Hello,

We supply robotics kits to secondary schools and hobby clubs, and we need a four-wheel mecanum robot chassis that pupils can build on. We expect to sell about 2,000 a year. It is a mid-priced kit: cost matters, but it has to survive the classroom.

It must carry 25 kg, spread evenly and centred on its top, at 0.25 m/s or more on the level, and climb ramps of 1 in 15. The floors are indoor and dry, but not flat: all four wheels must stay on the ground when any one of them stands 20 mm higher than the others. Please leave 15 mm free under the body. Expect about five hours' use a week in term time, for three years.

Complete with its battery, it must fit a storage tray of 320 x 280 x 100 mm and weigh no more than 2.5 kg. One charge should give an hour of level driving at full load, not counting the user's computer. It must charge without the battery being taken out.

The top needs a flat area of at least 140 x 220 mm, screw heads aside. It must take a credit-card computer (holes 58 x 49 mm) or a microcontroller board with holes at (0, 0), (1.3, 48.3), (-50.8, 15.3) and (-50.8, 43.2) mm, seen from above. The computer needs 5 V at 3 A and a serial line.

A teacher must be able to cut the drives by hand, away from the wheels, whatever the software is doing. The front should be covered, yet let pupils see the drive behind it at work.

We have the kit made by contract. Our suppliers cover machining, casting, plastics and rubber moulding, printing, sheet metal, welding, finishing and electronics assembly, and we buy standard parts from catalogues.

Regards,
Product manager, school kits

## Design

**What the floor and the load ask**

With 25 kg aboard, the robot weighs about 27 kg, or 265 N: 66 N a wheel. I take rolling resistance as 4 % of the weight, to be tested. On 80 mm wheels the level then needs 265 × 0.04 × 0.04 / 4 = 0.11 N m a wheel. A 1 in 15 ramp adds 17.6 N, which brings it to 0.28 N m. The ground contact also wanders about 12 mm to either side of a mecanum wheel's middle, as one roller hands over to the next.

**Keeping four wheels down**

1. *The front axle rocks about the centre line, without springs.* A mecanum robot steers only by its four wheel speeds, so a lifted wheel sends it off course.
   - A rigid frame lifts a wheel on any uneven floor.
   - Springs suffer from the load range, 5.6 N a wheel empty and 66 N full. With one wheel raised 20 mm, each wheel's load changes by rate × 20 / 4. To stay under 5.6 N the rate must be below 1.1 N/mm, and the payload would then sink the body about 55 mm.
   - A pivot does the job at any load.

2. *The decks stand 55 mm apart.* The axle frame's plain top corners would meet the upper deck only at 10°, too far for a load that leans. Ears 4 mm high on the frame's ends meet it at 7° each way, which allows 25 mm between two wheels of an axle. A deck 10 mm lower would leave 2.5°, or 9 mm, even without the ears.

3. *The motors sit above their shafts.* The output shaft is 7 mm off the gearbox's axis. Shaft low, the gearbox clears the floor by 28.5 mm; shaft high, by 14.5 mm, which is too little.

**Two decks and what stands between them**

4. *Two decks of 2 mm 5052-H32 aluminium, joined by C brackets.* A rear wheel's load acts up to 39.5 mm outside the gearbox's face, a moment of 2.6 N m. Across 55 mm the decks take it as a pair of 47 N forces. Under a single deck, a strip as wide as the 45 mm bracket would see 87 MPa from this alone, on top of the payload. At peak torque the slanted rollers also push each wheel sideways at the floor, with 1.0 / 0.04 = 25 N.

5. *The edges are bent 45° into wings* that stiffen the sheet. Their 104 mm roots fit the 113 mm between front and rear tyres. I estimate 55 to 90 MPa in the upper deck against a yield of 193, to be tested. Four PA6 bars along the deck's edges make a rim 12 mm high, screwed on from below.

6. *The axle is a U of sheet closed by a rear plate*, with a 4 x 11 x 4 mm flanged ball bearing in each wall. Two brackets, 38 mm apart, hold the pivot screws. The walls are notched below to clear the belly's tongue. Two openings of 32 x 14 mm in the front wall show the motors and leave strips of at least 7 mm. If that wall bore a wheel's 66 N alone, they would see 66 × 95 / 21.8 / 14.1 = 20 MPa from bending and 33 × 16 / 16.5 = 32 from shear. The front drives' push of 50 N adds 420 / 10.4 = 40 across the sheet: 92 in all, against 193.

7. *The nose slopes down at 45° and frames a clear acrylic pane.* It is a cover, not a bumper. The bumper is a bent sheet under the belly, which stands 13 mm ahead of the nose and shares the front axle's four screws.

**Drives**

| Per wheel | Needed | Given |
|---|---|---|
| Torque on the ramp | 0.28 N m | 0.35 rated, 1.0 peak |
| Speed | 0.25 m/s | 0.31 at rated torque |
| Radial load | 66 N | no catalogue cover (see the check) |

8. *Four 12 V gearmotors of 90:1 with encoders.* Rated torque takes 0.12 + 0.35 / 0.66 = 0.65 A, which puts 1.8 W into the 4.3 ohm winding. The same motor at 30:1 would be faster but give about 0.12 N m at the same current, too little for the ramp.

9. *The wheels hang on the gearbox shafts.* With the side force at peak torque, the shaft sees (66 × 33.5 + 25 × 40) / 21.2 = 151 MPa at the boss. It reverses at every turn, and the D flat starts 3 mm further out: the shaft's fatigue strength must be asked of the maker. Separate wheel bearings would spare the bushes but add a bearing block and a flexible drive to each corner. For a few hours a week I accepted the bushes, but their overload calls for an output shaft rated for 66 N at this overhang together with the 25 N side force, or else those bearings, at more cost.

10. *A brass coupling* clamps the D shaft with two set screws and drives the wheel through a 12 mm model-car hexagon. One M3 screw frees the wheel.

**Wheels**

11. *Nine rollers a wheel at 45°*, each a PA6 core under a TPU tread, on a 2.5 mm spring-wire pin. The pin sees 66 × 40.9 / 4 / 1.53 = 440 MPa, against about 1,400.

12. *The hub is two identical halves in PA6-GF30.* Their pockets open toward the wheel's middle, so closing the hub traps all the pins. One half per hand serves all four wheels. An ABS centre ties the halves to the coupling.

**Power, stop and leads**

13. *A three-cell 2,200 mAh pack lies on the belly, with the controller behind it.* Each motor bridge limits its current to 1.64 A, which sets the 1.0 N m peak. A five-way outlet under the deck's cable hole gives the computer 5 V and the serial line.

14. *A red rocker on an upturned tab at the tail* holds the main transistor on. Opening it, or a broken lead, cuts all four drives without the firmware. It is at least 65 mm from either wheel. The charging jack sits beside it.

15. *Each motor has one six-way lead.* The front leads cross the axle's rear plate under the deck with slack for the swing. Motor, outlet and tail connectors have different pin counts, so unlike leads can't be swapped.

**Making 2,000 kits**

- Decks, brackets, bumper and axle: laser and press brake, black anodised. The volume doesn't repay stamping dies. Holes close to bends are drilled afterwards.
- Threads in sheet: press-in M3 nuts, fitted after anodising.
- Wheels: 8,000 wheels and 72,000 rollers a year justify moulds. Every piece is shaped for a straight pull.
- Pins: wire, straightened, cut and chamfered. Couplings: sawn, turned and milled from bar. Rim: PA6 bar, sawn and drilled. Controller: an FR4 board, populated by an electronics supplier.
- Bought: gearmotors, bearings, pack, connectors, switch, jack and screws.

**Building and servicing it**

1. Press the standoffs into the belly; fit the jack and the rocker.
2. Screw both front motors into the axle frame, add bearings and pivot brackets, and close it with the rear plate.
3. Screw the axle and the bumper, then the two rear motor units, to the belly from below.
4. Fit the controller and the battery and plug in the leads.
5. Screw the rim and the pane to the upper deck, and the deck to the brackets with four screws.
6. Press nine rollers by their pins into a hub half, close it, and screw in the centre. Fit couplings and wheels so that the top rollers form an X from above.

Four deck screws open the bay. The pack peels off its pad and draws out sideways by a ribbon.

**Check against the brief**

- Size: met, 300 x 247 x 93 mm with bumper and rim.
- Mass: not shown yet. I estimate 2.3 kg of the 2.5; stronger shafts or wheel bearings may add 0.2 kg at most, to be weighed.
- Payload of 25 kg: missed at the bushes, else to be tested. Sheet and pins hold a steady load by the sums above, and the hubs' teeth see about 35 MPa, a third of their strength; fatigue is still to be calculated. But 66 N is more than such gearboxes' catalogues allow on their bushes.
- Speed: met, 0.31 m/s at rated torque.
- Ramp: to be tested; the calculated 0.28 of 0.35 N m rests on the assumed rolling resistance.
- One wheel 20 mm up: not shown under load; it takes 5.6°, or 6.3° when both ground contacts have wandered inward (20 / 182). The stops at 7° leave the frame's ears only about 1 mm more. The deck's sag and the bends' tolerances have to be set against that, then tested under full load.
- 15 mm underneath: met on a flat floor, 17 mm below the bumper's screw heads. With a rear wheel 20 mm up the body leans and dips, and one end of the bumper comes down to 20 − 75 × 20 / 206 − 63 × 10 / 193 = 9 mm. That is a miss: the bumper's front must sit at least 6 mm higher, unless the buyer, still to be asked, wants the 15 mm on flat floors only.
- Three years' use: not shown. With 39 school weeks a year it comes to 585 h; besides the overloaded bushes, the motors' brushes and the pack need their makers' life figures.
- One hour: to be tested. 24.4 Wh at 16 W gives 1.5 h when new and 24.4 × 0.8 / 16 = 1.2 h when aged to 80 %. The fifth in reserve is there because the 16 W rests on the assumed rolling resistance. A 1,500 mAh pack would fall to 0.83 h.
- Charging in place: met, through the jack at the tail.
- Flat top: met, 143 x 241 mm inside the rim.
- Board holes: met; the computer has two alternative places.
- 5 V at 3 A and a serial line: to be tested. A servo on that supply would take part of the computer's 3 A, so the controller has no servo header.
- Hand stop: met, 65 mm from the wheels. With their power cut the bridges can't brake, though, and on the ramp 17.6 − 10.6 = 7 N pulls against gear friction alone; whether that holds has to be worked out.
- Front cover: open for about 13 to 15 mm in height between bumper and nose; the buyer must say whether that will do.
- Visible front drive: met. The rocking axle shows through the pane, and the motors through the openings in its front wall, which would otherwise hide all but their tops.
- Cost: not costed; suppliers' prices are needed before release.

**Weak spots, accepted or to be mended**

- The nose's side strips reach 0.9 of yield at the drives' greatest push, 4 × 1.0 / 0.04 = 100 N. A loaded robot that hit a wall with them at speed would bend them. Classrooms have walls, so the bumper passes the blow to the belly. The same 100 N on one end of it gives 100 × 50 / 176 = 28 MPa. A blow at speed is still to be tested, and an edge that hangs more than 40 mm above the floor still meets the nose first, so its side strips must be widened.
- The body rests on the pivot and two rear wheels. A load centred more than about 50 mm to one side (103 × 96.5 / 193) tips it onto the axle's stop. There 25 kg can slide or topple onto someone's feet, which is why the upper deck has a rim and the stops close at 7°. A tilting test has still to prove both.
- At peak torque I estimate 13 MPa in the wheel centre, just over ABS's fatigue limit of about 12. Level travel gives 7. The centre needs thicker ribs, or the hubs' PA6-GF30.
- With all motors at their limit and the outlet fully loaded, the pack gives 8.1 A through an 8 A fuse. It must become 10 A; the connector and the pack's board bear 15.
- The pack leaves 79 − 50.5 = 28.5 mm under the upper deck's servo seat, too little for a standard servo, whose case is about 36 mm deep. The pack must move, or the seat go.

**The bushes are still overloaded**

The model that follows has neither the stronger output shafts nor the wheel bearings of point 9. Which of the two, and at what cost and mass, has to be worked out before release. The tilting test holds it up as well.

design.py (build123d, millimetres) builds the pieces and their assembly, and ends with product, the parts list, where each made piece names the folder of its shop programs. Its other words: bodies: what moves as one, the first standing still; joins: how the copies of a body hold; joints: a tree, each at 0 in the pose drawn; stops: copies that meet at the end of a range; couples: gears, screws, belts and cables; rolls: how it runs on the floor; cables: drawn only; order: each copy with the way it comes from, and how far; show: about six seconds of the product at work; along: threaded on before the wire is fixed; carries: the load of its use; yearly: how many are made in a year; spec: the ratings, loads, sizes and flows of such a product; drives: what moves each axis; tools: tool points with their payload. Part 1 of 2:

FILE: design.py
"""Mecanum robot chassis with a swinging front axle. The nose points to -y, the robot's left is +x."""

from math import asin, atan2, cos, degrees, hypot, radians, sin, tan

from build123d import *


# ---- Sheet and screw holes
SHEET, BEND_R = 2, 2
BEND_OUT = SHEET + BEND_R
M3, M3_CLEAR, M25_CLEAR = 3, 3.4, 2.9
CLINCH_HOLE = 4.2  # for M3 self-clinching nuts

# ---- Layout
AXLE_Z, FRONT_Y, REAR_Y = 40, -98, 95
BELLY_Z, DECK_GAP = 22, 55
FLOOR_Z = BELLY_Z + SHEET
DECK_Z = FLOOR_Z + DECK_GAP
HALF_WIDTH = 77.5
TAIL = [(HALF_WIDTH, 125.5), (66.5, 132.5), (47, 132.5), (41, 130)]
CORNER_R = 1

# ---- Wings, alike on both decks
WING_Y, WING_ANGLE = -2, 45
WING_ROOT, WING_TIP, WING_LENGTH = 104, 57, 21
WING_SLOT, WING_SLOT_PITCH, WING_SLOT_OUT = (18, 4), 13.8, 11.2

# ---- Upper deck
DECK_FRONT, NOSE_ANGLE = -123.5, 45
NOSE = [(HALF_WIDTH, 0), (HALF_WIDTH, 31), (67.5, 36.5), (48.5, 36.5), (44.5, 33.3)]
NOSE_OPENING = [(68.5, 6.7), (63.5, 25.3), (24.5, 25.3), (12, 14.3)]
WINDOW_SCREWS = [(side * x, y) for x, y in ((71, 4.2), (58, 31.8)) for side in (1, -1)]
WINDOW, WINDOW_T = [(75.5, 0.5), (75.5, 6), (67, 35.5), (51, 35.5), (46, 30.5)], 3
EDGE_X, EDGE_HOLES_Y, ACCESSORY_D = 68.5, (-96, -62.5, 0, 119.5), 3
HORN_FRONT_Y, HORN_D, HORN_CIRCLE, HORN_SCREW_D = -90, 9, 15, 2.5
SERVO_Y, SERVO_OPENING, SERVO_HOLES = -21, (14.5, 26), [(x, y) for x in (5, -5) for y in (-37.5, 11.5)]
SERVO_BULGE_Y, SERVO_BULGE_D, SERVO_NOTCH_D = -26, 15.5, 3.5
CROSS_Y, CROSS_R, CROSS_SLOT = -84.5, 35.5, (13.5, 3)
OVAL_X, OVAL = 37.5, (31, 12)
CABLE_HOLE_Y, CABLE_HOLE_D = 58.5, 29
VENT_AT, VENT_PITCH, VENT = (36, 56), 22.3, (33, 6)
COMPUTER_AT, COMPUTER_PITCH = (11, 71.5), (58, 49)  # Raspberry Pi pattern, twice
UNO_HOLES = [(19.4, 44.3), (20.7, 92.6), (-31.4, 59.6), (-31.4, 87.5)]  # Arduino Uno pattern, components up and USB toward +x
SWITCH_Y, SWITCH_OPENING = 120.5, (15, 9)
EDGE_BREAK = 0.2  # brushed onto the cut edges of both sides, as the deck is too long to tumble
RIM_BAR, RIM_SCREW_PITCH, RIM_PILOT_L = (130, 6, 12), 90, 9
RIM_AT = [(74.5, WING_Y, 90), (-74.5, WING_Y, 90), (0, -119.5, 0), (0, 128, 0)]  # x, y, turn
RIM_SCREWS = [(x + side * RIM_SCREW_PITCH / 2 * cos(radians(turn)), y + side * RIM_SCREW_PITCH / 2 * sin(radians(turn))) for x, y, turn in RIM_AT for side in (1, -1)]

# ---- Belly
BELLY_FRONT, BELLY_CORNER_R = -71.5, 3
TONGUE_FRONT, TONGUE_W, TONGUE_TOP_W, TONGUE_H = -131.5, 50, 29, 21.5
TONGUE_SLOTS = [(25.5, 22.5, 5.6, 9.1), (17.5, 14.5, 12, 15.3)]  # widths below and above, heights from and to
TONGUE_HOLE_Y = -125
BELLY_HOLE_AT, BELLY_HOLE_D = (70, -62), 2.5
STRAP_Y, STRAP_X, STRAP_SLOT = 100, (16.5, 32.5), (16, 3)
TAIL_HOLE_D, TAIL_HOLE_PITCH = 7.5, 18
PANEL_Y, PANEL_W, PANEL_H, PANEL_RELIEF = TAIL[-1][1], 50, 23, (2, 5)  # upturned tab at the tail for stop switch and charging jack
ROCKER_AT, ROCKER_HOLE, JACK_AT, JACK_HOLE = (9, 12), (19.3, 13), (-13, 12), 8.3  # for a KCD1 rocker and an M8 jack

# ---- Bumper, under the belly's tongue
BUMPER_FRONT, BUMPER_BACK, BUMPER_TAIL, BUMPER_W, BUMPER_H = -165, -138, -63, 150, 20

# ---- Gearmotor JGB37-520
GEARBOX_D, GEARBOX_L, SHAFT_OFFSET = 37, 24, 7
BOSS_D, BOSS_L, BOSS_HOLE = 12, 6, 12.3
SHAFT_D, SHAFT_L, FLAT_L, FLAT_AT = 6, 21, 12, 2.5
MOTOR_CIRCLE, MOTOR_THREAD_L = 31, 3.5
CAN_D, CAN_L, CAN_WALL = 33, 22.5, 1
ARMATURE_D, SPINDLE_D, PINION_D = 23, 2, 5
ENCODER_GAP, PCB_T, MAGNET_D, MAGNET_T = 1.5, 1.6, 14, 3
RATIO = 90
CAN_END = -GEARBOX_L - CAN_L
ENCODER_Z = CAN_END - ENCODER_GAP - PCB_T
MOTOR_Z = AXLE_Z + SHAFT_OFFSET
SIX_HOLES = [(MOTOR_CIRCLE / 2 * cos(radians(a)), SHAFT_OFFSET + MOTOR_CIRCLE / 2 * sin(radians(a))) for a in (60, 120, 240, 300, 0, 180)]
FOUR_HOLES = SIX_HOLES[:4]

# ---- Brackets between the decks
BRACKET_LEG = 16
MOTOR_BRACKET_W, MOTOR_BRACKET_PITCH = 45, 22
PIVOT_BRACKET_W, PIVOT_BRACKET_PITCH, PIVOT_SCREW_IN = 32, 20, 8
BRACKET_MID_Z = FLOOR_Z + DECK_GAP / 2

# ---- Swing axle
FRAME_HALF, FRAME_DEPTH, FRAME_H = 79.5, 45, 37
FRAME_NOTCH, FRAME_NOTCH_H = (51, 16), 9
FRAME_SLOT_END, FRAME_SLOT_H = 72.5, 3
FRAME_SLOTS = [(62.5, -8.5), (58, -14.5)]  # inner end, height from the pivot
FRAME_HOLE_AT = (45.5, -13)
FRAME_VIEW, FRAME_VIEW_AT = (32, 14), (38, 3)  # openings that show the motors
FRAME_EAR = (20, 4)  # length and height of the stops on the frame's ends
RETURN_L, RETURN_SCREW_X, RETURN_SCREW_PITCH = 16, 69.5, 14
PLATE_HALF = 75
BEARING_BORE, BEARING_D, BEARING_W, BEARING_FLANGE, BEARING_FLANGE_T = 4, 11, 4, 12.5, 1  # F694ZZ
BEARING_INNER_D, BEARING_SEAT, SEAT_MOUTH = 7.2, 10.99, 11.6  # seat 11 N7
SHIM_D, SHIM_T, PIVOT_HOLE = 8, 0.5, 4.1
FRAME_FRONT, FRAME_BACK = FRONT_Y - FRAME_DEPTH / 2, FRONT_Y + FRAME_DEPTH / 2
PIVOT_GAP = BEARING_W - BEARING_FLANGE_T - SHEET + SHIM_T
PIVOT_WEBS_Y = (FRAME_FRONT + SHEET + PIVOT_GAP, FRAME_BACK - PIVOT_GAP - SHEET)
EAR_TOP = FRAME_H / 2 + FRAME_EAR[1]
SWING = degrees(asin((DECK_Z - MOTOR_Z) / hypot(FRAME_HALF, EAR_TOP)) - atan2(EAR_TOP, FRAME_HALF))

# ---- Wheel: z is its axis, outward from its middle plane
ROLLERS, ROLLER_ANGLE, WHEEL_R, WHEEL_HALF = 9, 45, AXLE_Z, 17.7
ROLLER_R, TREAD_END_R, TREAD_L = 7.7, 5.6, 34.5
ROLLER_CIRCLE = WHEEL_R - ROLLER_R
CORE_L, CORE_END_R = 37, 4.2
CORE_MID_R, CORE_BORE = 4.6, 2.7
PIN_D, PIN_L, PIN_CHAMFER, PIN_PLAY, END_PLAY = 2.5, 44, 0.3, 0.2, 0.35
PIN_GRIP, POCKET_MOUTH = 0.08, 3.8  # a pin is pressed into its pocket through a funnel
LOBE_R, TOOTH_EDGE_R = 4.6, 1.6
# The tips stay 1.4 inside the treads' outline; play, bending and camber take 0.9 of it under the payload
TOOTH = [(27, 10.9, 2), (36.6, 10.9, 3.7), (34.1, 18.6, 4.4)]  # valley, front and back corner: x, y, radius
FLANGE_Z, BARREL_BORE_R, BARREL_R, CONE_R = 15.7, 22.5, 24.4, 26.5
RIB_FROM, RIB_L, RIB_T, RIB_Z, RIB_DRAFT = (30.5, 16.2), 15, 2, 11.8, 4  # from each lobe to the barrel
WAIST_R, WAIST_BORE_R, SKIRT_R = 23.3, 21.7, 21.3  # the barrel narrows to clear a loaded roller
WEB_ROOT_R, SKIRT_CHAMFER = 1, 0.5  # round between the hub's web and barrel; the centre's skirt is chamfered to clear it
DOME_AT, DOME_L, DOME_H, DOME_R = (28.2, 14.8), 11, 0.6, 7
WEB_T, PILOT_D, PILOT_PLAY = 2, 16.6, 0.3
HUB_SCREW_R, HUB_SCREW_HOLE, HUB_SCREW_PILOT, HUB_BOSS_D = 13, 2.6, 1.7, 5
TIE_T, TIE_STEM_T, TIE_STEM_L, TIE_L = 1.2, 1.6, 2.5, 12  # T ribs behind the spokes, from the pilot to the screw bosses
PEG_R, PEG_D, PEG_H, PEG_PLAY = 17, 2.5, 1.6, 0.2
DRAFT, BORE_DRAFT = 1, 0.6
SPOKES, CENTRE_R, RIM_R, FACE_Z, DISH = 5, 22.1, 19.9, 15.8, 1.2
SPOKE_Z, SPOKE_WEB_T = 12, 1.5
WINDOW_TIP, WINDOW_TIP_R, WINDOW_HALF_ANGLE = 6.2, 3.2, 22
SLIT_TIP, SLIT_TIP_R, SLIT_HALF_ANGLE = 11.2, 0.6, 9.5
BAND_FROM, BAND_TO, BAND_ARC_R = 10, 16.3, 12.5
DIMPLE_R, DIMPLE_D, DIMPLE_DEPTH = 8.3, 2.2, 0.6
WELL_D, WELL_Z = 7.8, 10
HEX, HEX_PLAY, HEX_Z, PILOT_Z = 12, 0.15, 8, -1.5  # 12 mm model-car wheel hexagon
WHEEL_OUT = 27.5  # from the gearbox's face to the wheel's middle

# ---- Coupling
COUPLING_L, COUPLING_D, COUPLING_HEX_L, COUPLING_BORE_L, COUPLING_THREAD_L = 27, 14, 11, 13.5, 10
SET_SCREWS_AT, CHAMFER, HEX_CHAMFER, M3_CORE = (3.5, 8.5), 0.5, 1.3, 2.5

# ---- Controller and battery
BOARD_Y, BOARD_SIZE, BOARD_CORNER_R, BOARD_HOLES, BOARD_HOLE_D = 41, (90, 58), 3, (81, 49), 3.2
POSTS = [(x * BOARD_HOLES[0] / 2, BOARD_Y + y * BOARD_HOLES[1] / 2) for x in (1, -1) for y in (1, -1)]
POST_H, POST_D, POST_THREAD_L, POST_HEX, POST_HEX_T = 12, 4.2, 7, 6.35, 1  # high enough to keep the antenna 14 off the belly
POST_SEAT_D, POST_SEAT_DEPTH = 5.4, 1.1  # blind seat of a concealed-head clinch standoff
BOARD_Z = FLOOR_Z + POST_H
BOARD_TOP = BOARD_Z + PCB_T
WAY_PITCH, SOCKET_END, SOCKET_W, SOCKET_H, SOCKET_WALL, SOCKET_FLOOR, PLUG_TOP = 2.5, 2.45, 5.8, 7, 0.8, 2, 9.8  # JST XH
WAYS, OUTLET_WAYS, FEW_WAYS = 6, 5, 4  # motors, outlet and tail lead: each pin-out has its own count, so unlike leads can't be swapped
KEY_W, PLUG_GRIP = 1, 0.02
SOCKETS_AT = {"front left": (25, 23, 180), "front right": (-25, 23, 180), "rear left": (13.5, -23, 0), "rear right": (-13.5, -23, 0)}  # x, y, turn
TAIL_SOCKET_AT, OUTLET_AT = (40.8, 9, 270), (0, 23, 180)  # the outlet lies under the deck's cable hole
ENCODER_SOCKET_R = 8
INLET_AT, XT30, XT30_L, XT30_PITCH, XT30_DEPTH, XT30_GRIP = (36, -12), (10.2, 5.2), 9, 5, 6, 7
XT30_LEG, XT30_PIN_D, XT30_HOLE = 4, 1.6, 1.9
PACK_Y, PACK, PAD, PULL_TAB = -24, (106, 35, 25), (40, 25, 1.5), (28, 15, 0.6)
ROCKER, ROCKER_BEZEL, ROCKER_KEY, ROCKER_TAB, ROCKER_TAB_PITCH = (19, 12.7, 11), (21, 15, 2), (16.6, 10, 3), (0.8, 4.8, 6), 7
BARB, BARB_ARM, BARB_W = 0.6, 0.8, 6
JACK_D, JACK_THREAD_L, JACK_HEAD, JACK_TAB, JACK_TAB_PITCH = 8, 8, (10, 2), (0.5, 2.5, 5), 5
JACK_BORE, JACK_PIN_D, JACK_DEPTH = 5.7, 2, 9

# ---- Drives, at the wheel: N m and degrees a second
# Winding 4.3 ohm, 0.12 A idle, 0.66 N m for each further A. Rated takes 0.65 A, which warms the winding by 30 K; the drivers' limit sets the peak.
RATED, PEAK, RATED_SPEED, STALL = 0.35, 1.0, 450, 1.5
LIMIT_AMPS = 1.64

# Each corner: side, axle, gearbox face, hand of the wheel, its turn as it stands, the motor's screw holes
CORNERS = {
    "front left": (1, FRONT_Y, FRAME_HALF - SHEET, 1, 36, FOUR_HOLES),
    "front right": (-1, FRONT_Y, FRAME_HALF - SHEET, -1, 203, FOUR_HOLES),
    "rear left": (1, REAR_Y, HALF_WIDTH - SHEET, -1, 130, SIX_HOLES),
    "rear right": (-1, REAR_Y, HALF_WIDTH - SHEET, 1, 12, SIX_HOLES),
}
ON_BASE = (Align.CENTER, Align.CENTER, Align.MIN)
UNDER_TOP = (Align.CENTER, Align.CENTER, Align.MAX)
OVER = Rot(180, 0, 0)


# ---------------------------------------------------------------- Sheet metal
# A bend starts at a plane on the sheet's inner face: x along the bend, y into it, z toward its centre.
def bend_start(origin, way, inward):
    return Plane(origin, x_dir=Vector(way).cross(Vector(inward)), z_dir=inward)


def bend_axis(start):
    return Axis(start.origin + start.z_dir * BEND_R, start.x_dir)


def bend_section(start, width):
    with BuildSketch(Plane(start.origin, x_dir=start.x_dir, z_dir=start.y_dir)) as section:
        Rectangle(width, SHEET, align=(Align.CENTER, Align.MIN))
    return section.sketch


def flange_plane(start, angle):
    s, c = sin(radians(angle)), cos(radians(angle))
    return Plane(start.origin + (start.y_dir * s + start.z_dir * (1 - c)) * BEND_R, x_dir=start.x_dir, z_dir=start.z_dir * c - start.y_dir * s)


def further(plane, length):
    return plane.shift_origin(plane.origin + plane.y_dir * length)


def both_sides(half):
    return half + [(-x, y) for x, y in reversed(half)]


def cut_edges(sheet):
    """Where the outline, the openings and the holes meet either side of the sheet."""
    normals = {}
    for face in sheet.faces():
        for edge in face.edges():
            normals.setdefault(edge, []).append(face.normal_at(edge @ 0.5))
    square = ShapeList(edge for edge, sides in normals.items() if abs(sides[0].dot(sides[-1])) < 0.01)
    return square.filter_by(lambda e: abs(e.length - SHEET) > 0.001)


def wing_starts(z, inward):
    return [bend_start((side * HALF_WIDTH, WING_Y, z), (side, 0, 0), inward) for side in (1, -1)]


NOSE_START = bend_start((0, DECK_FRONT, 0), (0, -1, 0), (0, 0, -1))
DECK_WINGS, BELLY_WINGS = wing_starts(0, (0, 0, -1)), wing_starts(SHEET, (0, 0, 1))
TONGUE_START = bend_start((0, TONGUE_FRONT + BEND_OUT, SHEET), (0, -1, 0), (0, 0, 1))
PANEL_START = bend_start((0, PANEL_Y - BEND_OUT, SHEET), (0, 1, 0), (0, 0, 1))
BUMPER_START = bend_start((0, BUMPER_FRONT + BEND_OUT, SHEET), (0, -1, 0), (0, 0, 1))
LEG_STARTS = [bend_start((0, way * (DECK_GAP / 2 - BEND_OUT), SHEET), (0, way, 0), (0, 0, 1)) for way in (1, -1)]
END_STARTS = [bend_start((way * (FRAME_HALF - BEND_OUT), 0, SHEET), (way, 0, 0), (0, 0, 1)) for way in (1, -1)]
END_L = FRAME_DEPTH - 2 * BEND_OUT


def wing_face(start):
    """Trapezoid with three slots that run outward and forward."""
    with BuildSketch() as wing:
        Polygon(*both_sides([(WING_ROOT / 2, 0), (WING_TIP / 2, WING_LENGTH)]), align=None)
        fillet(wing.vertices().group_by(Axis.Y)[-1], CORNER_R)
        with Locations((0, WING_SLOT_OUT)), GridLocations(WING_SLOT_PITCH, 0, 3, 1):
            SlotOverall(*WING_SLOT, rotation=-45 * start.x_dir.Y, mode=Mode.SUBTRACT)
    return wing.sketch


def nose_face():
    """A trim frame, not a bumper: its side strips reach 0.9 of yield at the drives' greatest push, 100 N."""
    with BuildSketch() as nose:
        Polygon(*both_sides(NOSE), align=None)
        fillet(nose.vertices().filter_by(lambda v: v.Y > 0), CORNER_R)
        Polygon(*both_sides(NOSE_OPENING), align=None, mode=Mode.SUBTRACT)
    return nose.sketch


DECK_SCREWS = [(0, y + PIVOT_SCREW_IN) for y in PIVOT_WEBS_Y] + [(side * EDGE_X, REAR_Y) for side in (1, -1)]


def deck_face():
    with BuildSketch() as deck:
        Polygon(*both_sides([(HALF_WIDTH, DECK_FRONT), *TAIL]), align=None)
        fillet(deck.vertices().filter_by(lambda v: v.Y > 0), CORNER_R)
        # Screws into the brackets
        with Locations(*DECK_SCREWS):
            Circle(M3_CLEAR / 2, mode=Mode.SUBTRACT)
        # Screws up into the rim
        with Locations(*RIM_SCREWS):
            Circle(HUB_SCREW_HOLE / 2, mode=Mode.SUBTRACT)
        # Holes for the user's equipment
        with Locations(*[(side * EDGE_X, y) for y in EDGE_HOLES_Y for side in (1, -1)], *UNO_HOLES):
            Circle(ACCESSORY_D / 2, mode=Mode.SUBTRACT)
        with Locations(COMPUTER_AT), GridLocations(*COMPUTER_PITCH, 2, 3):
            Circle(ACCESSORY_D / 2, mode=Mode.SUBTRACT)
        # Servo horn patterns and servo seat
        with Locations((0, HORN_FRONT_Y), (0, 0)):
            Circle(HORN_D / 2, mode=Mode.SUBTRACT)
            with PolarLocations(HORN_CIRCLE / 2, 4):
                Circle(HORN_SCREW_D / 2, mode=Mode.SUBTRACT)
        with Locations((0, SERVO_Y)):
            RectangleRounded(*SERVO_OPENING, CORNER_R, mode=Mode.SUBTRACT)
        with Locations((0, SERVO_BULGE_Y)):
            Circle(SERVO_BULGE_D / 2, mode=Mode.SUBTRACT)
        with Locations((0, SERVO_Y - SERVO_OPENING[1] / 2)):
            Circle(SERVO_NOTCH_D / 2, mode=Mode.SUBTRACT)
        with Locations(*SERVO_HOLES):
            Circle(M3_CLEAR / 2, mode=Mode.SUBTRACT)
        with Locations((0, CROSS_Y)), PolarLocations(CROSS_R, 4, 45):
            SlotOverall(*CROSS_SLOT, mode=Mode.SUBTRACT)
        # Cable ways, vents and switch opening
        with GridLocations(2 * OVAL_X, 0, 2, 1):
            SlotOverall(*OVAL, rotation=90, mode=Mode.SUBTRACT)
        with Locations((0, CABLE_HOLE_Y)):
            Circle(CABLE_HOLE_D / 2, mode=Mode.SUBTRACT)
        for side in (1, -1):
            with Locations((side * VENT_AT[0], VENT_AT[1] + VENT_PITCH)), GridLocations(0, VENT_PITCH, 1, 3):
                SlotOverall(*VENT, rotation=45 * side, mode=Mode.SUBTRACT)
        with Locations((0, SWITCH_Y)):
            RectangleRounded(*SWITCH_OPENING, CORNER_R, mode=Mode.SUBTRACT)
    return deck.sketch


def window_screw_places():
    return [flange_plane(NOSE_START, NOSE_ANGLE).location * Pos(x, y) for x, y in WINDOW_SCREWS]


def make_upper_deck():
    with BuildPart() as deck:
        extrude(deck_face(), SHEET)
        revolve(bend_section(NOSE_START, 2 * HALF_WIDTH), bend_axis(NOSE_START), NOSE_ANGLE)
        extrude(flange_plane(NOSE_START, NOSE_ANGLE) * nose_face(), -SHEET)
        for start in DECK_WINGS:
            revolve(bend_section(start, WING_ROOT), bend_axis(start), WING_ANGLE)
            extrude(flange_plane(start, WING_ANGLE) * wing_face(start), -SHEET)
        # The break runs out in the inside corners at the wings' bends
        wing_bends = deck.edges().filter_by(GeomType.CIRCLE).filter_by(Plane.XZ)
        chamfer(cut_edges(deck.part) - wing_bends, EDGE_BREAK)
        with Locations(*window_screw_places()):
            Hole(M25_CLEAR / 2, SHEET)
    return deck.part


def make_rim_bar():
    """Four of these stand along the deck's edges and catch a load that slides."""
    with BuildPart() as bar:
        Box(*RIM_BAR, align=ON_BASE)
        fillet(bar.edges().group_by(Axis.Z)[-1], CORNER_R)
        with GridLocations(RIM_SCREW_PITCH, 0, 2, 1):
            Cylinder(HUB_SCREW_PILOT / 2, RIM_PILOT_L, align=ON_BASE, mode=Mode.SUBTRACT)
    return bar.part


def window_face():
    with BuildSketch() as pane:
        Polygon(*both_sides(WINDOW), align=None)
        fillet(pane.vertices(), CORNER_R)
        with Locations(*WINDOW_SCREWS):
            Circle(M25_CLEAR / 2, mode=Mode.SUBTRACT)
    return pane.sketch


def make_window():
    with BuildPart() as window:
        extrude(window_face(), WINDOW_T)
    return window.part


BELLY_SCREWS = [(side * PIVOT_BRACKET_PITCH / 2, y + PIVOT_SCREW_IN) for y in PIVOT_WEBS_Y for side in (1, -1)] + [
    (side * EDGE_X, REAR_Y + way * MOTOR_BRACKET_PITCH / 2) for side in (1, -1) for way in (1, -1)]
TONGUE_HOLES = [(side * PIVOT_BRACKET_PITCH / 2, TONGUE_HOLE_Y) for side in (1, -1)]


def belly_face():
    with BuildSketch() as belly:
        Polygon(*both_sides([(TONGUE_W / 2, TONGUE_START.origin.Y), (TONGUE_W / 2, BELLY_FRONT), (HALF_WIDTH, BELLY_FRONT), *TAIL]), align=None)
        fillet(belly.vertices().filter_by(lambda v: v.Y > 0), CORNER_R)
        fillet(belly.vertices().group_by(Axis.Y)[1], BELLY_CORNER_R)
        with Locations(*BELLY_SCREWS):
            Circle(M3_CLEAR / 2, mode=Mode.SUBTRACT)
        with Locations((0, BELLY_HOLE_AT[1])), GridLocations(2 * BELLY_HOLE_AT[0], 0, 2, 1):
            Circle(BELLY_HOLE_D / 2, mode=Mode.SUBTRACT)
        with Locations((0, STRAP_Y)):
            Circle(TAIL_HOLE_D / 2, mode=Mode.SUBTRACT)
            with GridLocations(0, TAIL_HOLE_PITCH, 1, 2):
                Circle(ACCESSORY_D / 2, mode=Mode.SUBTRACT)
            with Locations(*[(side * x, 0) for x in STRAP_X for side in (1, -1)]):
                SlotOverall(*STRAP_SLOT, rotation=90, mode=Mode.SUBTRACT)
        # Room and reliefs for the panel's bend
        with Locations((0, PANEL_Y)):
            Rectangle(PANEL_W, 2 * BEND_OUT, mode=Mode.SUBTRACT)
            with GridLocations(PANEL_W + PANEL_RELIEF[0], 0, 2, 1):
                SlotOverall(2 * PANEL_RELIEF[1], PANEL_RELIEF[0], rotation=90, mode=Mode.SUBTRACT)
    return belly.sketch


def panel_face():
    with BuildSketch() as panel:
        Rectangle(PANEL_W, PANEL_H, align=(Align.CENTER, Align.MIN))
        fillet(panel.vertices().group_by(Axis.Y)[-1], 3 * CORNER_R)
        with Locations(ROCKER_AT):
            Rectangle(*ROCKER_HOLE, mode=Mode.SUBTRACT)
        with Locations(JACK_AT):
            Circle(JACK_HOLE / 2, mode=Mode.SUBTRACT)
    return panel.sketch


def tongue_face():
    with BuildSketch() as tongue:
        Polygon(*both_sides([(TONGUE_W / 2, 0), (TONGUE_TOP_W / 2, TONGUE_H)]), align=None)
        fillet(tongue.vertices().group_by(Axis.Y)[-1], CORNER_R)
        for below, above, start, end in TONGUE_SLOTS:
            Polygon(*both_sides([(below / 2, start), (above / 2, end)]), align=None, mode=Mode.SUBTRACT)
    return tongue.sketch


def make_belly():
    with BuildPart() as belly:
        extrude(belly_face(), SHEET)
        revolve(bend_section(TONGUE_START, TONGUE_W), bend_axis(TONGUE_START), 90)
        extrude(flange_plane(TONGUE_START, 90) * tongue_face(), -SHEET)
        revolve(bend_section(PANEL_START, PANEL_W), bend_axis(PANEL_START), 90)
        extrude(flange_plane(PANEL_START, 90) * panel_face(), -SHEET)
        for start in BELLY_WINGS:
            revolve(bend_section(start, WING_ROOT), bend_axis(start), WING_ANGLE)
            extrude(flange_plane(start, WING_ANGLE) * wing_face(start), -SHEET)
        with Locations(*TONGUE_HOLES):
            Hole(BELLY_HOLE_D / 2, SHEET)
        with Locations(*[(x, y, SHEET) for x, y in POSTS]):
            Hole(POST_SEAT_D / 2, POST_SEAT_DEPTH)
    return belly.part


def bumper_face():
    with BuildSketch() as bumper:
        Polygon(*both_sides([(BUMPER_W / 2, BUMPER_START.origin.Y), (BUMPER_W / 2, BUMPER_BACK), (TONGUE_W / 2, BUMPER_BACK), (TONGUE_W / 2, BUMPER_TAIL)]), align=None)
        fillet(bumper.vertices().filter_by(lambda v: v.Y > BUMPER_BACK - 1), BELLY_CORNER_R)
        with Locations(*BELLY_SCREWS[:4], *TONGUE_HOLES):
            Circle(M3_CLEAR / 2, mode=Mode.SUBTRACT)
    return bumper.sketch


def make_bumper():
    """Meets a wall before the nose does, and passes the blow to the belly."""
    with BuildPart() as bumper:
        extrude(bumper_face(), SHEET)
        revolve(bend_section(BUMPER_START, BUMPER_W), bend_axis(BUMPER_START), 90)
        extrude(flange_plane(BUMPER_START, 90) * leg_face(BUMPER_W, BUMPER_H), -SHEET)
    return bumper.part


def leg_face(width, length):
    with BuildSketch() as leg:
        Rectangle(width, length - BEND_OUT, align=(Align.CENTER, Align.MIN))
        fillet(leg.vertices().group_by(Axis.Y)[-1], 2 * CORNER_R)
    return leg.sketch


def leg_nuts(pitch, inset):
    """One nut inside a bracket's upper leg, two inside its lower one."""
    upper, lower = (flange_plane(start, 90).location * Pos(0, inset - BEND_OUT) for start in LEG_STARTS)
    return [upper, lower * Pos(pitch / 2, 0), lower * Pos(-pitch / 2, 0)]


MOTOR_BRACKET_NUTS = leg_nuts(MOTOR_BRACKET_PITCH, HALF_WIDTH - EDGE_X)
PIVOT_BRACKET_NUTS = leg_nuts(PIVOT_BRACKET_PITCH, PIVOT_SCREW_IN)
PIVOT_IN_WEB = (0, MOTOR_Z - BRACKET_MID_Z)


def motor_web_face():
    with BuildSketch() as web:
        Rectangle(MOTOR_BRACKET_W, DECK_GAP - 2 * BEND_OUT)
        with Locations((0, AXLE_Z - BRACKET_MID_Z)):
            Circle(BOSS_HOLE / 2, mode=Mode.SUBTRACT)
            with Locations(*SIX_HOLES):
                Circle(M3_CLEAR / 2, mode=Mode.SUBTRACT)
    return web.sketch


def make_motor_bracket():
    with BuildPart() as bracket:
        extrude(motor_web_face(), SHEET)
        for start in LEG_STARTS:
            revolve(bend_section(start, MOTOR_BRACKET_W), bend_axis(start), 90)
            extrude(flange_plane(start, 90) * leg_face(MOTOR_BRACKET_W, BRACKET_LEG), -SHEET)
        with Locations(*MOTOR_BRACKET_NUTS):
            Hole(CLINCH_HOLE / 2, SHEET)
    return bracket.part


def pivot_web_face():
    with BuildSketch() as web:
        Rectangle(PIVOT_BRACKET_W, DECK_GAP - 2 * BEND_OUT)
    return web.sketch


def make_pivot_bracket():
    with BuildPart() as bracket:
        extrude(pivot_web_face(), SHEET)
        for start in LEG_STARTS:
            revolve(bend_section(start, PIVOT_BRACKET_W), bend_axis(start), 90)
            extrude(flange_plane(start, 90) * leg_face(PIVOT_BRACKET_W, BRACKET_LEG), -SHEET)
        with Locations(*PIVOT_BRACKET_NUTS):
            Hole(CLINCH_HOLE / 2, SHEET)
        with Locations(PIVOT_IN_WEB):
            Hole(PIVOT_HOLE / 2, SHEET)
    return bracket.part


def notched_wall(half):
    """Outline of the swing frame's long walls about the pivot; the notch clears the belly's tongue."""
    low = -FRAME_H / 2
    return both_sides([(FRAME_NOTCH[1], low + FRAME_NOTCH_H), (FRAME_NOTCH[0], low), (half, low), (half, -low)])


def frame_front_face():
    with BuildSketch() as wall:
        Polygon(*notched_wall(FRAME_HALF - BEND_OUT), align=None)
        for side in (1, -1):
            for inner, height in FRAME_SLOTS:
                with Locations((side * (inner + FRAME_SLOT_END) / 2, height)):
                    Rectangle(FRAME_SLOT_END - inner, FRAME_SLOT_H, mode=Mode.SUBTRACT)
            with Locations((side * FRAME_VIEW_AT[0], FRAME_VIEW_AT[1])):
                RectangleRounded(*FRAME_VIEW, 2 * CORNER_R, mode=Mode.SUBTRACT)
            with Locations((side * FRAME_HOLE_AT[0], FRAME_HOLE_AT[1])):
                Circle(ACCESSORY_D / 2, mode=Mode.SUBTRACT)
    return wall.sketch


def frame_end_face(start):
    """The wall that a front gearbox is screwed to."""
    with BuildSketch() as wall:
        Rectangle(FRAME_H, END_L, align=(Align.CENTER, Align.MIN))
        # The ear on its upper edge is the swing's stop
        with Locations((start.x_dir.Y * FRAME_H / 2, END_L / 2)):
            Rectangle(2 * FRAME_EAR[1], FRAME_EAR[0])
        with Locations((0, END_L / 2)), Locations(Rot(0, 0, -90 * start.x_dir.Y) * Pos(0, -SHAFT_OFFSET)):
            Circle(BOSS_HOLE / 2, mode=Mode.SUBTRACT)
            with Locations(*FOUR_HOLES):
                Circle(M3_CLEAR / 2, mode=Mode.SUBTRACT)
    return wall.sketch


RETURN_SCREWS = [(side * RETURN_SCREW_X, way * RETURN_SCREW_PITCH / 2) for side in (1, -1) for way in (1, -1)]
RETURN_NUTS = [Pos(x, y, FRAME_DEPTH - SHEET) * OVER for x, y in RETURN_SCREWS]


def make_swing_frame():
    with BuildPart() as frame:
        extrude(frame_front_face(), SHEET)
        for start in END_STARTS:
            revolve(bend_section(start, FRAME_H), bend_axis(start), 90)
            extrude(flange_plane(start, 90) * frame_end_face(start), -SHEET)
            corner = further(flange_plane(start, 90), END_L)
            revolve(bend_section(corner, FRAME_H), bend_axis(corner), 90)
            extrude(flange_plane(corner, 90) * leg_face(FRAME_H, RETURN_L), -SHEET)
        with Locations(OVER):
            CounterSinkHole(BEARING_SEAT / 2, SEAT_MOUTH / 2, SHEET, 90)
        with Locations(*RETURN_NUTS):
            Hole(CLINCH_HOLE / 2, SHEET)
    return frame.part


def plate_face():
    with BuildSketch() as plate:
        Polygon(*notched_wall(PLATE_HALF), align=None)
        fillet(plate.vertices(), 2 * CORNER_R)
        with Locations(*RETURN_SCREWS):
            Circle(M3_CLEAR / 2, mode=Mode.SUBTRACT)
    return plate.sketch


def make_swing_plate():
    with BuildPart() as plate:
        extrude(plate_face(), SHEET)
        with Locations((0, 0, SHEET)):
            CounterSinkHole(BEARING_SEAT / 2, SEAT_MOUTH / 2, SHEET, 90)
    return plate.part


# ---------------------------------------------------------------- Wheel
SLANT = sin(radians(ROLLER_ANGLE))
LOBE_FACE_AT = CORE_L / 2 + END_PLAY
TURNS = [Rot(0, 0, k * 360 / ROLLERS) for k in range(ROLLERS)]


def roller_place(hand=1):
    return Pos(ROLLER_CIRCLE, 0) * Rot(-hand * ROLLER_ANGLE, 0, 0)


def lean(height, draft=DRAFT):
    return height * tan(radians(draft))


def star_face():
    """The flange: nine teeth, each with a short front, a round tip and a long back."""
    corners = [(Vector(x, y).rotate(Axis.Z, k * 360 / ROLLERS), r) for k in range(ROLLERS) for x, y, r in TOOTH]
    with BuildSketch() as star:
        with BuildLine():
            FilletPolyline(*[at for at, _ in corners], radius=[r for _, r in corners], close=True)
        make_face()
    return star.sketch


def lobe():
    """Boss under a tooth: round about the pin, with a slanted face for the roller to bear on."""
    with BuildPart() as boss:
        with BuildSketch(Plane(roller_place()).offset(LOBE_FACE_AT)):
            with BuildLine():
                ThreePointArc((LOBE_R, 0), (0, LOBE_R), (-LOBE_R, 0))
                Polyline((-LOBE_R, 0), (-LOBE_R, -2 * LOBE_R), (LOBE_R, -2 * LOBE_R), (LOBE_R, 0))
            make_face()
        extrude(amount=3 * LOBE_R)
        extrude(Plane.XY.offset(FLANGE_Z) * star_face(), 2 * LOBE_R, dir=(0, 0, -1), taper=DRAFT, mode=Mode.INTERSECT)
    return boss.part


def rib():
    """Ties a lobe to the barrel behind the roller's end, so that the flange alone doesn't carry it."""
    with BuildPart() as web:
        with BuildSketch(Plane.XY.offset(RIB_Z)):
            with Locations(RIB_FROM):
                Rectangle(RIB_L, RIB_T, align=(Align.MAX, Align.CENTER))
        extrude(amount=FLANGE_Z - RIB_Z + 0.3, taper=-RIB_DRAFT)
    return web.part


def dome():
    """Shallow oval swelling on the outside of a tooth."""
    with BuildPart() as pad:
        axis = Axis((*DOME_AT, WHEEL_HALF - DOME_R), (*DOME_AT, 0))
        with BuildSketch(Plane((*DOME_AT, WHEEL_HALF), x_dir=axis.direction, z_dir=(DOME_AT[1], -DOME_AT[0], 0))):
            with BuildLine():
                ThreePointArc((-DOME_L / 2, -0.2), (0, DOME_H), (DOME_L / 2, -0.2))
                Line((-DOME_L / 2, -0.2), (DOME_L / 2, -0.2))
            make_face()
        revolve(axis=axis)
        split(bisect_by=Plane.XY.offset(WHEEL_HALF - 0.1))
    return pad.part


def pin_pocket():
    """Seat of a pin's end: its walls grip the pin, and open out toward the wheel's middle."""
    r, end = (PIN_D - PIN_GRIP) / 2, PIN_L / 2 + PIN_PLAY
    funnel = [(r, 0), (r, PIN_D / 2), (POCKET_MOUTH / 2, LOBE_R), (POCKET_MOUTH / 2 + lean(LOBE_R, 2 * DRAFT), 2 * LOBE_R)]
    with BuildPart() as pocket:
        with BuildSketch(Plane(roller_place()).offset(LOBE_FACE_AT - 1)):
            with BuildLine():
                ThreePointArc((r, 0), (0, -r), (-r, 0))
                Polyline(*both_sides(funnel))
            make_face()
        extrude(amount=end - LOBE_FACE_AT + 1)
        wall = Plane((0, (end + r) * SLANT, (end - r) * SLANT), z_dir=(0, 1, lean(1)))
        split(bisect_by=wall, keep=Keep.BOTTOM)
    return pocket.part


def make_hub_half_right():
    """Two of these, one turned over, make the hub of a right-hand wheel. Payload and peak torque put about 35 MPa on a tooth's root, a third of its strength."""
    flare = FLANGE_Z - (CONE_R - BARREL_R)
    with BuildPart() as half:
        extrude(Plane.XY.offset(FLANGE_Z) * star_face(), WHEEL_HALF - FLANGE_Z)
        fillet(half.edges().group_by(Axis.Z)[-1], TOOTH_EDGE_R)
        with BuildSketch(Plane.XZ):
            Polygon((0, 0), (WAIST_R, 0), (BARREL_R, flare), (CONE_R, FLANGE_Z), (0, FLANGE_Z), align=None)
        revolve()
        boss, web, swelling, pocket = lobe(), rib(), dome(), pin_pocket()
        with Locations(*TURNS):
            add(boss)
            add(web)
            add(swelling)
            add(pocket, mode=Mode.SUBTRACT)
        with BuildSketch(Plane.XZ) as hollow:
            bore = (PILOT_D + PILOT_PLAY) / 2
            Polygon((0, 0), (bore, 0), (bore, WEB_T - 0.3), (bore + 0.3, WEB_T), (WAIST_BORE_R, WEB_T),
                    (BARREL_BORE_R - lean(FACE_Z - SPOKE_Z), SPOKE_Z), (BARREL_BORE_R, FACE_Z), (CONE_R, WHEEL_HALF), (0, WHEEL_HALF), align=None)
            fillet(hollow.vertices().sort_by_distance((WAIST_BORE_R, WEB_T))[0], WEB_ROOT_R)
        revolve(mode=Mode.SUBTRACT)
        with PolarLocations(HUB_SCREW_R, SPOKES):
            Hole(HUB_SCREW_HOLE / 2, WEB_T)
        with Locations((0, -PEG_R)):
            Hole((PEG_D + PEG_PLAY) / 2, WEB_T)
        with Locations((0, PEG_R)):
            Cylinder(PEG_D / 2, PEG_H, align=UNDER_TOP)
        chamfer(half.edges().group_by(Axis.Z)[0], 0.3)
    return half.part


def make_hub_half_left():
    with BuildPart() as half:
        add(mirror(make_hub_half_right(), Plane.XZ, mode=Mode.PRIVATE))
    return half.part


def wedge_face(tip, tip_r, half_angle):
    """An opening between spokes: round at its inner tip, ending at the rim."""
    a = radians(half_angle)
    touch = Vector(tip + tip_r - tip_r * sin(a), tip_r * cos(a))
    far = touch + Vector(cos(a), sin(a)) * RIM_R
    with BuildSketch() as wedge:
        with BuildLine():
            ThreePointArc(touch, (tip, 0), (touch.X, -touch.Y))
            Polyline((touch.X, -touch.Y), (far.X, -far.Y), far, touch)
        make_face()
        with Locations(Rot(0, 0, 180)):
            Circle(RIM_R, mode=Mode.INTERSECT)
        fillet(wedge.vertices().group_by(Axis.X)[-1], 0.6)
    return wedge.sketch


def make_wheel_centre():
    window = wedge_face(WINDOW_TIP, WINDOW_TIP_R, WINDOW_HALF_ANGLE)
    slit = wedge_face(SLIT_TIP, SLIT_TIP_R, SLIT_HALF_ANGLE)
    web_z, between = SPOKE_Z - SPOKE_WEB_T, 180 / SPOKES
    with BuildPart() as centre:
        # Dished face with five double spokes
        with BuildSketch(Plane.XZ):
            with BuildLine():
                crown = (RIM_R - 1, FACE_Z)
                Polyline((WELL_D / 2, FACE_Z - DISH), (0, FACE_Z - DISH), (0, SPOKE_Z), (CENTRE_R, SPOKE_Z), (CENTRE_R - lean(3), FACE_Z - 0.5), (CENTRE_R - 0.6, FACE_Z), crown)
                TangentArc(crown, (WELL_D / 2, FACE_Z - DISH), tangent=(-1, 0))
            make_face()
        revolve()
        for opening, first in ((window, 0), (slit, between)):
            with BuildSketch(Plane.XY.offset(SPOKE_Z)):
                with PolarLocations(0, SPOKES, first):
                    add(opening)
            extrude(amount=FACE_Z - SPOKE_Z + 1, taper=-DRAFT, mode=Mode.SUBTRACT)
        # Webs behind the spokes
        with BuildSketch(Plane.XY.offset(web_z)):
            Circle(RIM_R + 1)
            with PolarLocations(0, SPOKES, between):
                add(slit, mode=Mode.SUBTRACT)
            with BuildSketch(mode=Mode.PRIVATE) as lenses:
                Circle(BAND_FROM)
                with Locations((BAND_TO + BAND_ARC_R, 0)):
                    Circle(BAND_ARC_R)
                add(window, mode=Mode.INTERSECT)
            with PolarLocations(0, SPOKES):
                add(lenses.sketch, mode=Mode.SUBTRACT)
        extrude(amount=SPOKE_WEB_T)
        # Rim, pilot and screw bosses
        with BuildSketch(Plane.XZ) as rings:
            skirt = lean(SPOKE_Z - WEB_T)
            Polygon((RIM_R + 0.2 + skirt, WEB_T), (SKIRT_R, WEB_T), (CENTRE_R, SPOKE_Z), (RIM_R + 0.2, SPOKE_Z), align=None)
            chamfer(rings.vertices().sort_by_distance((SKIRT_R, WEB_T))[0], SKIRT_CHAMFER)
            Polygon((0, PILOT_Z), (PILOT_D / 2, PILOT_Z), (PILOT_D / 2 + lean(SPOKE_Z - PILOT_Z, BORE_DRAFT), SPOKE_Z), (0, SPOKE_Z), align=None)
        revolve()
        with BuildSketch(Plane.XY.offset(web_z)):
            with PolarLocations(HUB_SCREW_R, SPOKES):
                Circle(HUB_BOSS_D / 2)
        extrude(amount=WEB_T - web_z, taper=DRAFT)
        # A T rib behind each spoke ties two bosses to the pilot, so that the wheel's load doesn't bend the spoke's root
        with BuildSketch(Plane.XY.offset(web_z)):
            with PolarLocations(HUB_SCREW_R * cos(radians(between)), SPOKES, between):
                Rectangle(TIE_T, TIE_L)
                Rectangle(TIE_STEM_L, TIE_STEM_T, align=(Align.MAX, Align.CENTER))
        extrude(amount=WEB_T - web_z, taper=BORE_DRAFT)
        with BuildSketch(Plane.XY.offset(WEB_T)):
            with PolarLocations(HUB_SCREW_R, SPOKES):
                Circle(HUB_SCREW_PILOT / 2)
        extrude(amount=web_z - WEB_T - 1, taper=BORE_DRAFT, mode=Mode.SUBTRACT)
        # Hexagon socket, well for the wheel screw, dimples
        with BuildSketch(Plane.XY.offset(PILOT_Z)):
            RegularPolygon((HEX + HEX_PLAY) / 2 + lean(HEX_Z - PILOT_Z, BORE_DRAFT), 6, major_radius=False)
        extrude(amount=HEX_Z - PILOT_Z, taper=BORE_DRAFT, mode=Mode.SUBTRACT)
        Hole(M3_CLEAR / 2)
        with Locations((0, 0, WELL_Z)):
            Cone(WELL_D / 2 - lean(FACE_Z - WELL_Z), WELL_D / 2, FACE_Z - WELL_Z, align=ON_BASE, mode=Mode.SUBTRACT)
        with Locations((0, 0, FACE_Z - DIMPLE_DEPTH - DISH / 2)), PolarLocations(DIMPLE_R, SPOKES, between):
            Cylinder(DIMPLE_D / 2, 2, align=ON_BASE, mode=Mode.SUBTRACT)
    return centre.part


def make_roller_core():
    """Thickest in the middle, which locks the tread on."""
    with BuildPart() as core:
        with BuildSketch(Plane.XZ):
            mouth = CORE_BORE / 2 + lean(CORE_L / 2, BORE_DRAFT)
            half = [(CORE_END_R, CORE_L / 2), (mouth + 0.2, CORE_L / 2), (mouth, CORE_L / 2 - 0.2)]
            Polygon((CORE_MID_R, 0), *half, (CORE_BORE / 2, 0), *[(r, -z) for r, z in reversed(half)], align=None)
        revolve()
    return core.part


def make_roller_tread():
    """Its barrel fills the wheel's round outline."""
    with BuildPart() as tread:
        with BuildSketch(Plane.XZ):
            with BuildLine():
                end = TREAD_L / 2
                ThreePointArc((TREAD_END_R, -end), (ROLLER_R, 0), (TREAD_END_R, end))
                seat = CORE_MID_R - (CORE_MID_R - CORE_END_R) * TREAD_L / CORE_L
                Polyline((TREAD_END_R, end), (seat, end), (CORE_MID_R, 0), (seat, -end), (TREAD_END_R, -end))
            make_face()
        revolve()
        fillet(tread.edges().filter_by(GeomType.CIRCLE).filter_by(lambda e: abs(e.radius - TREAD_END_R) < 0.01), 0.5)
    return tread.part


def make_roller_pin():
    with BuildPart() as pin:
        Cylinder(PIN_D / 2, PIN_L)
        chamfer(pin.edges().filter_by(GeomType.CIRCLE), PIN_CHAMFER)
    return pin.part


def make_coupling():
    """Bored for the gearmotor's 6 mm D shaft; the flat faces +y."""
    with BuildPart() as coupling:
        Cylinder(COUPLING_D / 2, COUPLING_L, align=ON_BASE)
        chamfer(coupling.edges().group_by(Axis.Z)[0], CHAMFER)
        chamfer(coupling.edges().group_by(Axis.Z)[-1], HEX_CHAMFER)
        with BuildSketch(Plane.XY.offset(COUPLING_L)):
            Circle(COUPLING_D)
            RegularPolygon(HEX / 2, 6, major_radius=False, mode=Mode.SUBTRACT)
        extrude(amount=-COUPLING_HEX_L, mode=Mode.SUBTRACT)
        with BuildSketch(Plane.XZ):
            r, point = SHAFT_D / 2, (SHAFT_D - M3_CORE) / 2 / tan(radians(59))
            thread = COUPLING_L - COUPLING_THREAD_L
            Polygon((0, 0), (r + CHAMFER, 0), (r, CHAMFER), (r, COUPLING_BORE_L), (M3_CORE / 2, COUPLING_BORE_L + point), (M3_CORE / 2, thread), (M3 / 2, thread), (M3 / 2, COUPLING_L), (0, COUPLING_L), align=None)
        revolve(mode=Mode.SUBTRACT)
        with Locations(*[Pos(0, 0, z) * Rot(-90, 0, 0) for z in SET_SCREWS_AT]):
            Cylinder(M3 / 2, COUPLING_D / 2, align=ON_BASE, mode=Mode.SUBTRACT)
    return coupling.part


# ---------------------------------------------------------------- Controller
def board_face():
    with BuildSketch() as board:
        RectangleRounded(*BOARD_SIZE, BOARD_CORNER_R)
        with GridLocations(*BOARD_HOLES, 2, 2):
            Circle(BOARD_HOLE_D / 2, mode=Mode.SUBTRACT)
        with Locations((INLET_AT[0] - XT30_LEG, INLET_AT[1])), GridLocations(0, XT30_PITCH, 1, 2):
            Circle(XT30_HOLE / 2, mode=Mode.SUBTRACT)
    return board.sketch


def make_controller_board():
    with BuildPart() as board:
        extrude(board_face(), PCB_T)
    return board.part


# ---------------------------------------------------------------- Bought units
# The gearmotor's pieces share one frame: z along the output shaft from the gearbox's face, y toward the motor's axis.
SHAFT_BACK, PINION_L, MESH_GAP = -20, 6, 0.2
WHEEL_GEAR_R = SHAFT_OFFSET - PINION_D / 2 - MESH_GAP

def make_gearbox():
    """The four spur stages between pinion and output shaft are left out"""
    with BuildPart() as box:
        with Locations((0, SHAFT_OFFSET)):
            Cylinder(GEARBOX_D / 2, GEARBOX_L, align=UNDER_TOP)
        chamfer(box.edges().filter_by(GeomType.CIRCLE), 0.3)
        Cylinder(BOSS_D / 2, BOSS_L, align=ON_BASE)
        chamfer(box.edges().group_by(Axis.Z)[-1], 0.8)
        with Locations((0, 0, SHAFT_BACK - 0.1)):
            Cylinder(SHAFT_D / 2 + 0.02, BOSS_L - SHAFT_BACK + 1, align=ON_BASE, mode=Mode.SUBTRACT)
            Cylinder(WHEEL_GEAR_R + 0.1, PINION_L + 0.2, align=ON_BASE, mode=Mode.SUBTRACT)
        with Locations((0, SHAFT_OFFSET, -GEARBOX_L)):
            Cylinder(PINION_D / 2 + 0.3, PINION_L + 1.5, align=ON_BASE, mode=Mode.SUBTRACT)
        with Locations(*SIX_HOLES):
            Cylinder(M3 / 2, MOTOR_THREAD_L + 0.5, align=UNDER_TOP, mode=Mode.SUBTRACT)
    return box.part


def make_output_shaft():
    with BuildPart() as shaft:
        with Locations((0, 0, SHAFT_BACK)):
            Cylinder(SHAFT_D / 2 - 0.01, SHAFT_L - SHAFT_BACK, align=ON_BASE)
            Cylinder(WHEEL_GEAR_R, PINION_L, align=ON_BASE)
        chamfer(shaft.edges().group_by(Axis.Z)[-1], 0.3)
        with Locations((0, FLAT_AT, SHAFT_L)):
            Box(SHAFT_D, SHAFT_D, FLAT_L, align=(Align.CENTER, Align.MIN, Align.MAX), mode=Mode.SUBTRACT)
    return shaft.part


def make_motor_can():
    """Drawn can with its two ferrite magnets and solder tabs."""
    with BuildPart() as can:
        with Locations((0, SHAFT_OFFSET, CAN_END)):
            Cylinder(CAN_D / 2, CAN_L, align=ON_BASE)
        fillet(can.edges().filter_by(GeomType.CIRCLE), 1)
        with BuildSketch(Plane.XY.offset(CAN_END + 2 * CAN_WALL)):
            with Locations((0, SHAFT_OFFSET)):
                Circle(CAN_D / 2 - CAN_WALL)
        extrude(amount=CAN_L - 3 * CAN_WALL, mode=Mode.SUBTRACT)
        with BuildSketch(Plane.XY.offset(CAN_END + 7)):
            with Locations((0, SHAFT_OFFSET)):
                Circle(CAN_D / 2 - CAN_WALL)
                Circle(ARMATURE_D / 2 + 0.5, mode=Mode.SUBTRACT)
                Rectangle(CAN_D, 8, mode=Mode.SUBTRACT)
        extrude(amount=13)
        with Locations((0, SHAFT_OFFSET, CAN_END)):
            with GridLocations(24, 0, 2, 1):
                Box(1, 3, ENCODER_GAP, align=UNDER_TOP)
            Hole(SPINDLE_D / 2 + 0.02)
    return can.part


def make_armature():
    """Spindle, pinion, three wound poles and commutator."""
    with BuildPart() as armature:
        with Locations((0, 0, -GEARBOX_L + 1)):
            Cylinder(SPINDLE_D / 2, -GEARBOX_L + 1 - (ENCODER_Z - 1 - MAGNET_T), align=UNDER_TOP)
            Cylinder(PINION_D / 2, PINION_L, align=ON_BASE)
        with BuildSketch(Plane.XY.offset(CAN_END + 8)):
            Circle(ARMATURE_D / 2)
            with PolarLocations(ARMATURE_D / 2, 3):
                Rectangle(12, 2.5, mode=Mode.SUBTRACT)
        extrude(amount=11)
        with Locations((0, 0, CAN_END + 2 * CAN_WALL + 0.1)):
            Cylinder(3, 6, align=ON_BASE)
    return armature.part


def make_encoder_magnet():
    with BuildPart() as disc:
        with Locations((0, 0, ENCODER_Z - 1)):
            Cylinder(MAGNET_D / 2, MAGNET_T, align=UNDER_TOP)
        Hole(SPINDLE_D / 2, 2 * -ENCODER_Z)
    return disc.part


def make_encoder_board():
    """Round board with two Hall sensors, a quarter turn apart."""
    with BuildPart() as board:
        with Locations((0, SHAFT_OFFSET, ENCODER_Z)):
            Cylinder(CAN_D / 2, PCB_T, align=ON_BASE)
            Hole(2, PCB_T)
            with PolarLocations(MAGNET_D / 2 + 1.8, 2, 225, 180):
                Box(1.6, 4, 4.5, align=UNDER_TOP)
    return board.part


def socket_length(ways):
    return (ways - 1) * WAY_PITCH + 2 * SOCKET_END


def make_socket(ways=WAYS):
    """JST XH header with two key slots in one wall; its pins are left out"""
    with BuildPart() as socket:
        Box(socket_length(ways), SOCKET_W, SOCKET_H, align=ON_BASE)
        with BuildSketch(Plane.XY.offset(SOCKET_FLOOR)):
            add(plug_face(ways))
        extrude(amount=SOCKET_H, mode=Mode.SUBTRACT)
    return socket.part


def plug_face(ways, grip=0):
    with BuildSketch() as plug:
        Rectangle(socket_length(ways) - 2 * (SOCKET_WALL - grip), SOCKET_W - 2 * (SOCKET_WALL - grip))
        with GridLocations((ways - 1) * WAY_PITCH, 0, 2, 1):
            Rectangle(KEY_W, SOCKET_W / 2, align=(Align.CENTER, Align.MAX))
    return plug.sketch


def make_plug(ways=WAYS):
    with BuildPart() as plug:
        extrude(Plane.XY.offset(SOCKET_FLOOR) * plug_face(ways, PLUG_GRIP), PLUG_TOP - SOCKET_FLOOR)
        with Locations((0, 0, PLUG_TOP)):
            Box(socket_length(ways), SOCKET_W - 2 * SOCKET_WALL, 1, align=UNDER_TOP)
    return plug.part


def make_stop_switch():
    """Snap-in rocker, drawn in one piece and switched on"""
    end, root = ROCKER[0] / 2, 2 - ROCKER[2]
    with BuildPart() as switch:
        Box(*ROCKER_BEZEL, align=ON_BASE)
        chamfer(switch.edges().group_by(Axis.Z)[-1], 0.6)
        Box(*ROCKER, align=UNDER_TOP)
        with BuildSketch(Plane.XZ):
            half, face = ROCKER_KEY[0] / 2, ROCKER_BEZEL[2]
            Polygon((-half, face), (half, face), (half, face + 0.3), (0, face + 1), (1 - half, face + ROCKER_KEY[2]), align=None)
        extrude(amount=ROCKER_KEY[1] / 2, both=True)
        # A barbed arm at each end, with room behind it to bend
        with Locations((0, 0, root)), GridLocations(2 * end - 2, 0, 2, 1):
            Box(2, BARB_W + 1, -root, align=ON_BASE, mode=Mode.SUBTRACT)
        with BuildSketch(Plane.XZ):
            tip = ROCKER_HOLE[0] / 2 + BARB
            Polygon((end - BARB_ARM, root), (end, root), (end, -SHEET - 3), (tip, -SHEET - 0.4), (tip, -SHEET), (end, -SHEET), (end, -1), (end - BARB_ARM, -1), align=None)
            mirror(about=Plane.YZ)
        extrude(amount=BARB_W / 2, both=True)
        with Locations((0, 0, -ROCKER[2])), GridLocations(ROCKER_TAB_PITCH, 0, 2, 1):
            Box(*ROCKER_TAB, align=UNDER_TOP)
    return switch.part


def make_charging_jack():
    """For a 5.5 x 2.1 barrel plug, centre plus."""
    with BuildPart() as jack:
        Cylinder(JACK_HEAD[0] / 2, JACK_HEAD[1], align=ON_BASE)
        Cylinder(JACK_D / 2, JACK_THREAD_L, align=UNDER_TOP)
        with BuildSketch(Plane.XY.offset(JACK_HEAD[1])):
            Circle(JACK_BORE / 2)
            Circle(JACK_PIN_D / 2, mode=Mode.SUBTRACT)
        extrude(amount=-JACK_DEPTH, mode=Mode.SUBTRACT)
        with Locations((0, 0, -JACK_THREAD_L)), GridLocations(JACK_TAB_PITCH, 0, 2, 1):
            Box(*JACK_TAB, align=UNDER_TOP)
    return jack.part


def make_jack_nut(flats=13, high=4):
    """ISO 4035."""
    with BuildPart() as nut:
        with BuildSketch():
            RegularPolygon(flats / 2, 6, major_radius=False)
        extrude(amount=high)
        Hole(JACK_D / 2)
    return nut.part


def xt30_face(wall=0):
    """Square at plus and round at minus, so that it mates one way only."""
    with BuildSketch() as outline:
        Rectangle(XT30[0] - 2 * wall, XT30[1] - 2 * wall)
        fillet(outline.vertices().group_by(Axis.X)[0], 2 - wall)
    return outline.sketch


def make_battery_socket():
    with BuildPart() as socket:
        extrude(xt30_face(), XT30_L)
        extrude(Plane.XY.offset(XT30_L) * xt30_face(0.6), -XT30_DEPTH, mode=Mode.SUBTRACT)
        with GridLocations(XT30_PITCH, 0, 2, 1):
            Cylinder(XT30_PIN_D / 2, XT30_LEG, align=UNDER_TOP)
            with Locations(Pos(0, 1, -XT30_LEG) * Rot(-90, 0, 0)):
                Cylinder(XT30_PIN_D / 2 + 0.1, XT30[1] / 2 + PCB_T + 2, align=UNDER_TOP)
    return socket.part


def make_battery_plug():
    with BuildPart() as plug:
        extrude(Plane.XY.offset(XT30_L) * xt30_face(), XT30_GRIP)
        extrude(Plane.XY.offset(XT30_L) * xt30_face(0.6 - PLUG_GRIP), -XT30_DEPTH)
    return plug.part


def make_battery():
    """With the deck off, the ribbon at its end peels it off the pad and draws it out over the right wing."""
    with BuildPart() as pack:
        Box(*PACK, align=ON_BASE)
        fillet(pack.edges(), 2)
        with Locations((-PACK[0] / 2, 0, PACK[2] / 2)):
            Box(*PULL_TAB, align=(Align.MAX, Align.CENTER, Align.CENTER))
    return pack.part


def make_battery_pad():
    with BuildPart() as pad:
        Box(*PAD, align=ON_BASE)
    return pad.part


def make_board_post():
    with BuildPart() as post:
        with BuildSketch():
            RegularPolygon(POST_HEX / 2, 6, major_radius=False)
        extrude(amount=POST_HEX_T)
        Cylinder(POST_SEAT_D / 2, POST_SEAT_DEPTH - 0.1, align=UNDER_TOP)
        Cylinder(POST_D / 2, POST_H, align=ON_BASE)
        with Locations((0, 0, POST_H)):
            Hole(M3 / 2, POST_THREAD_L)
    return post.part
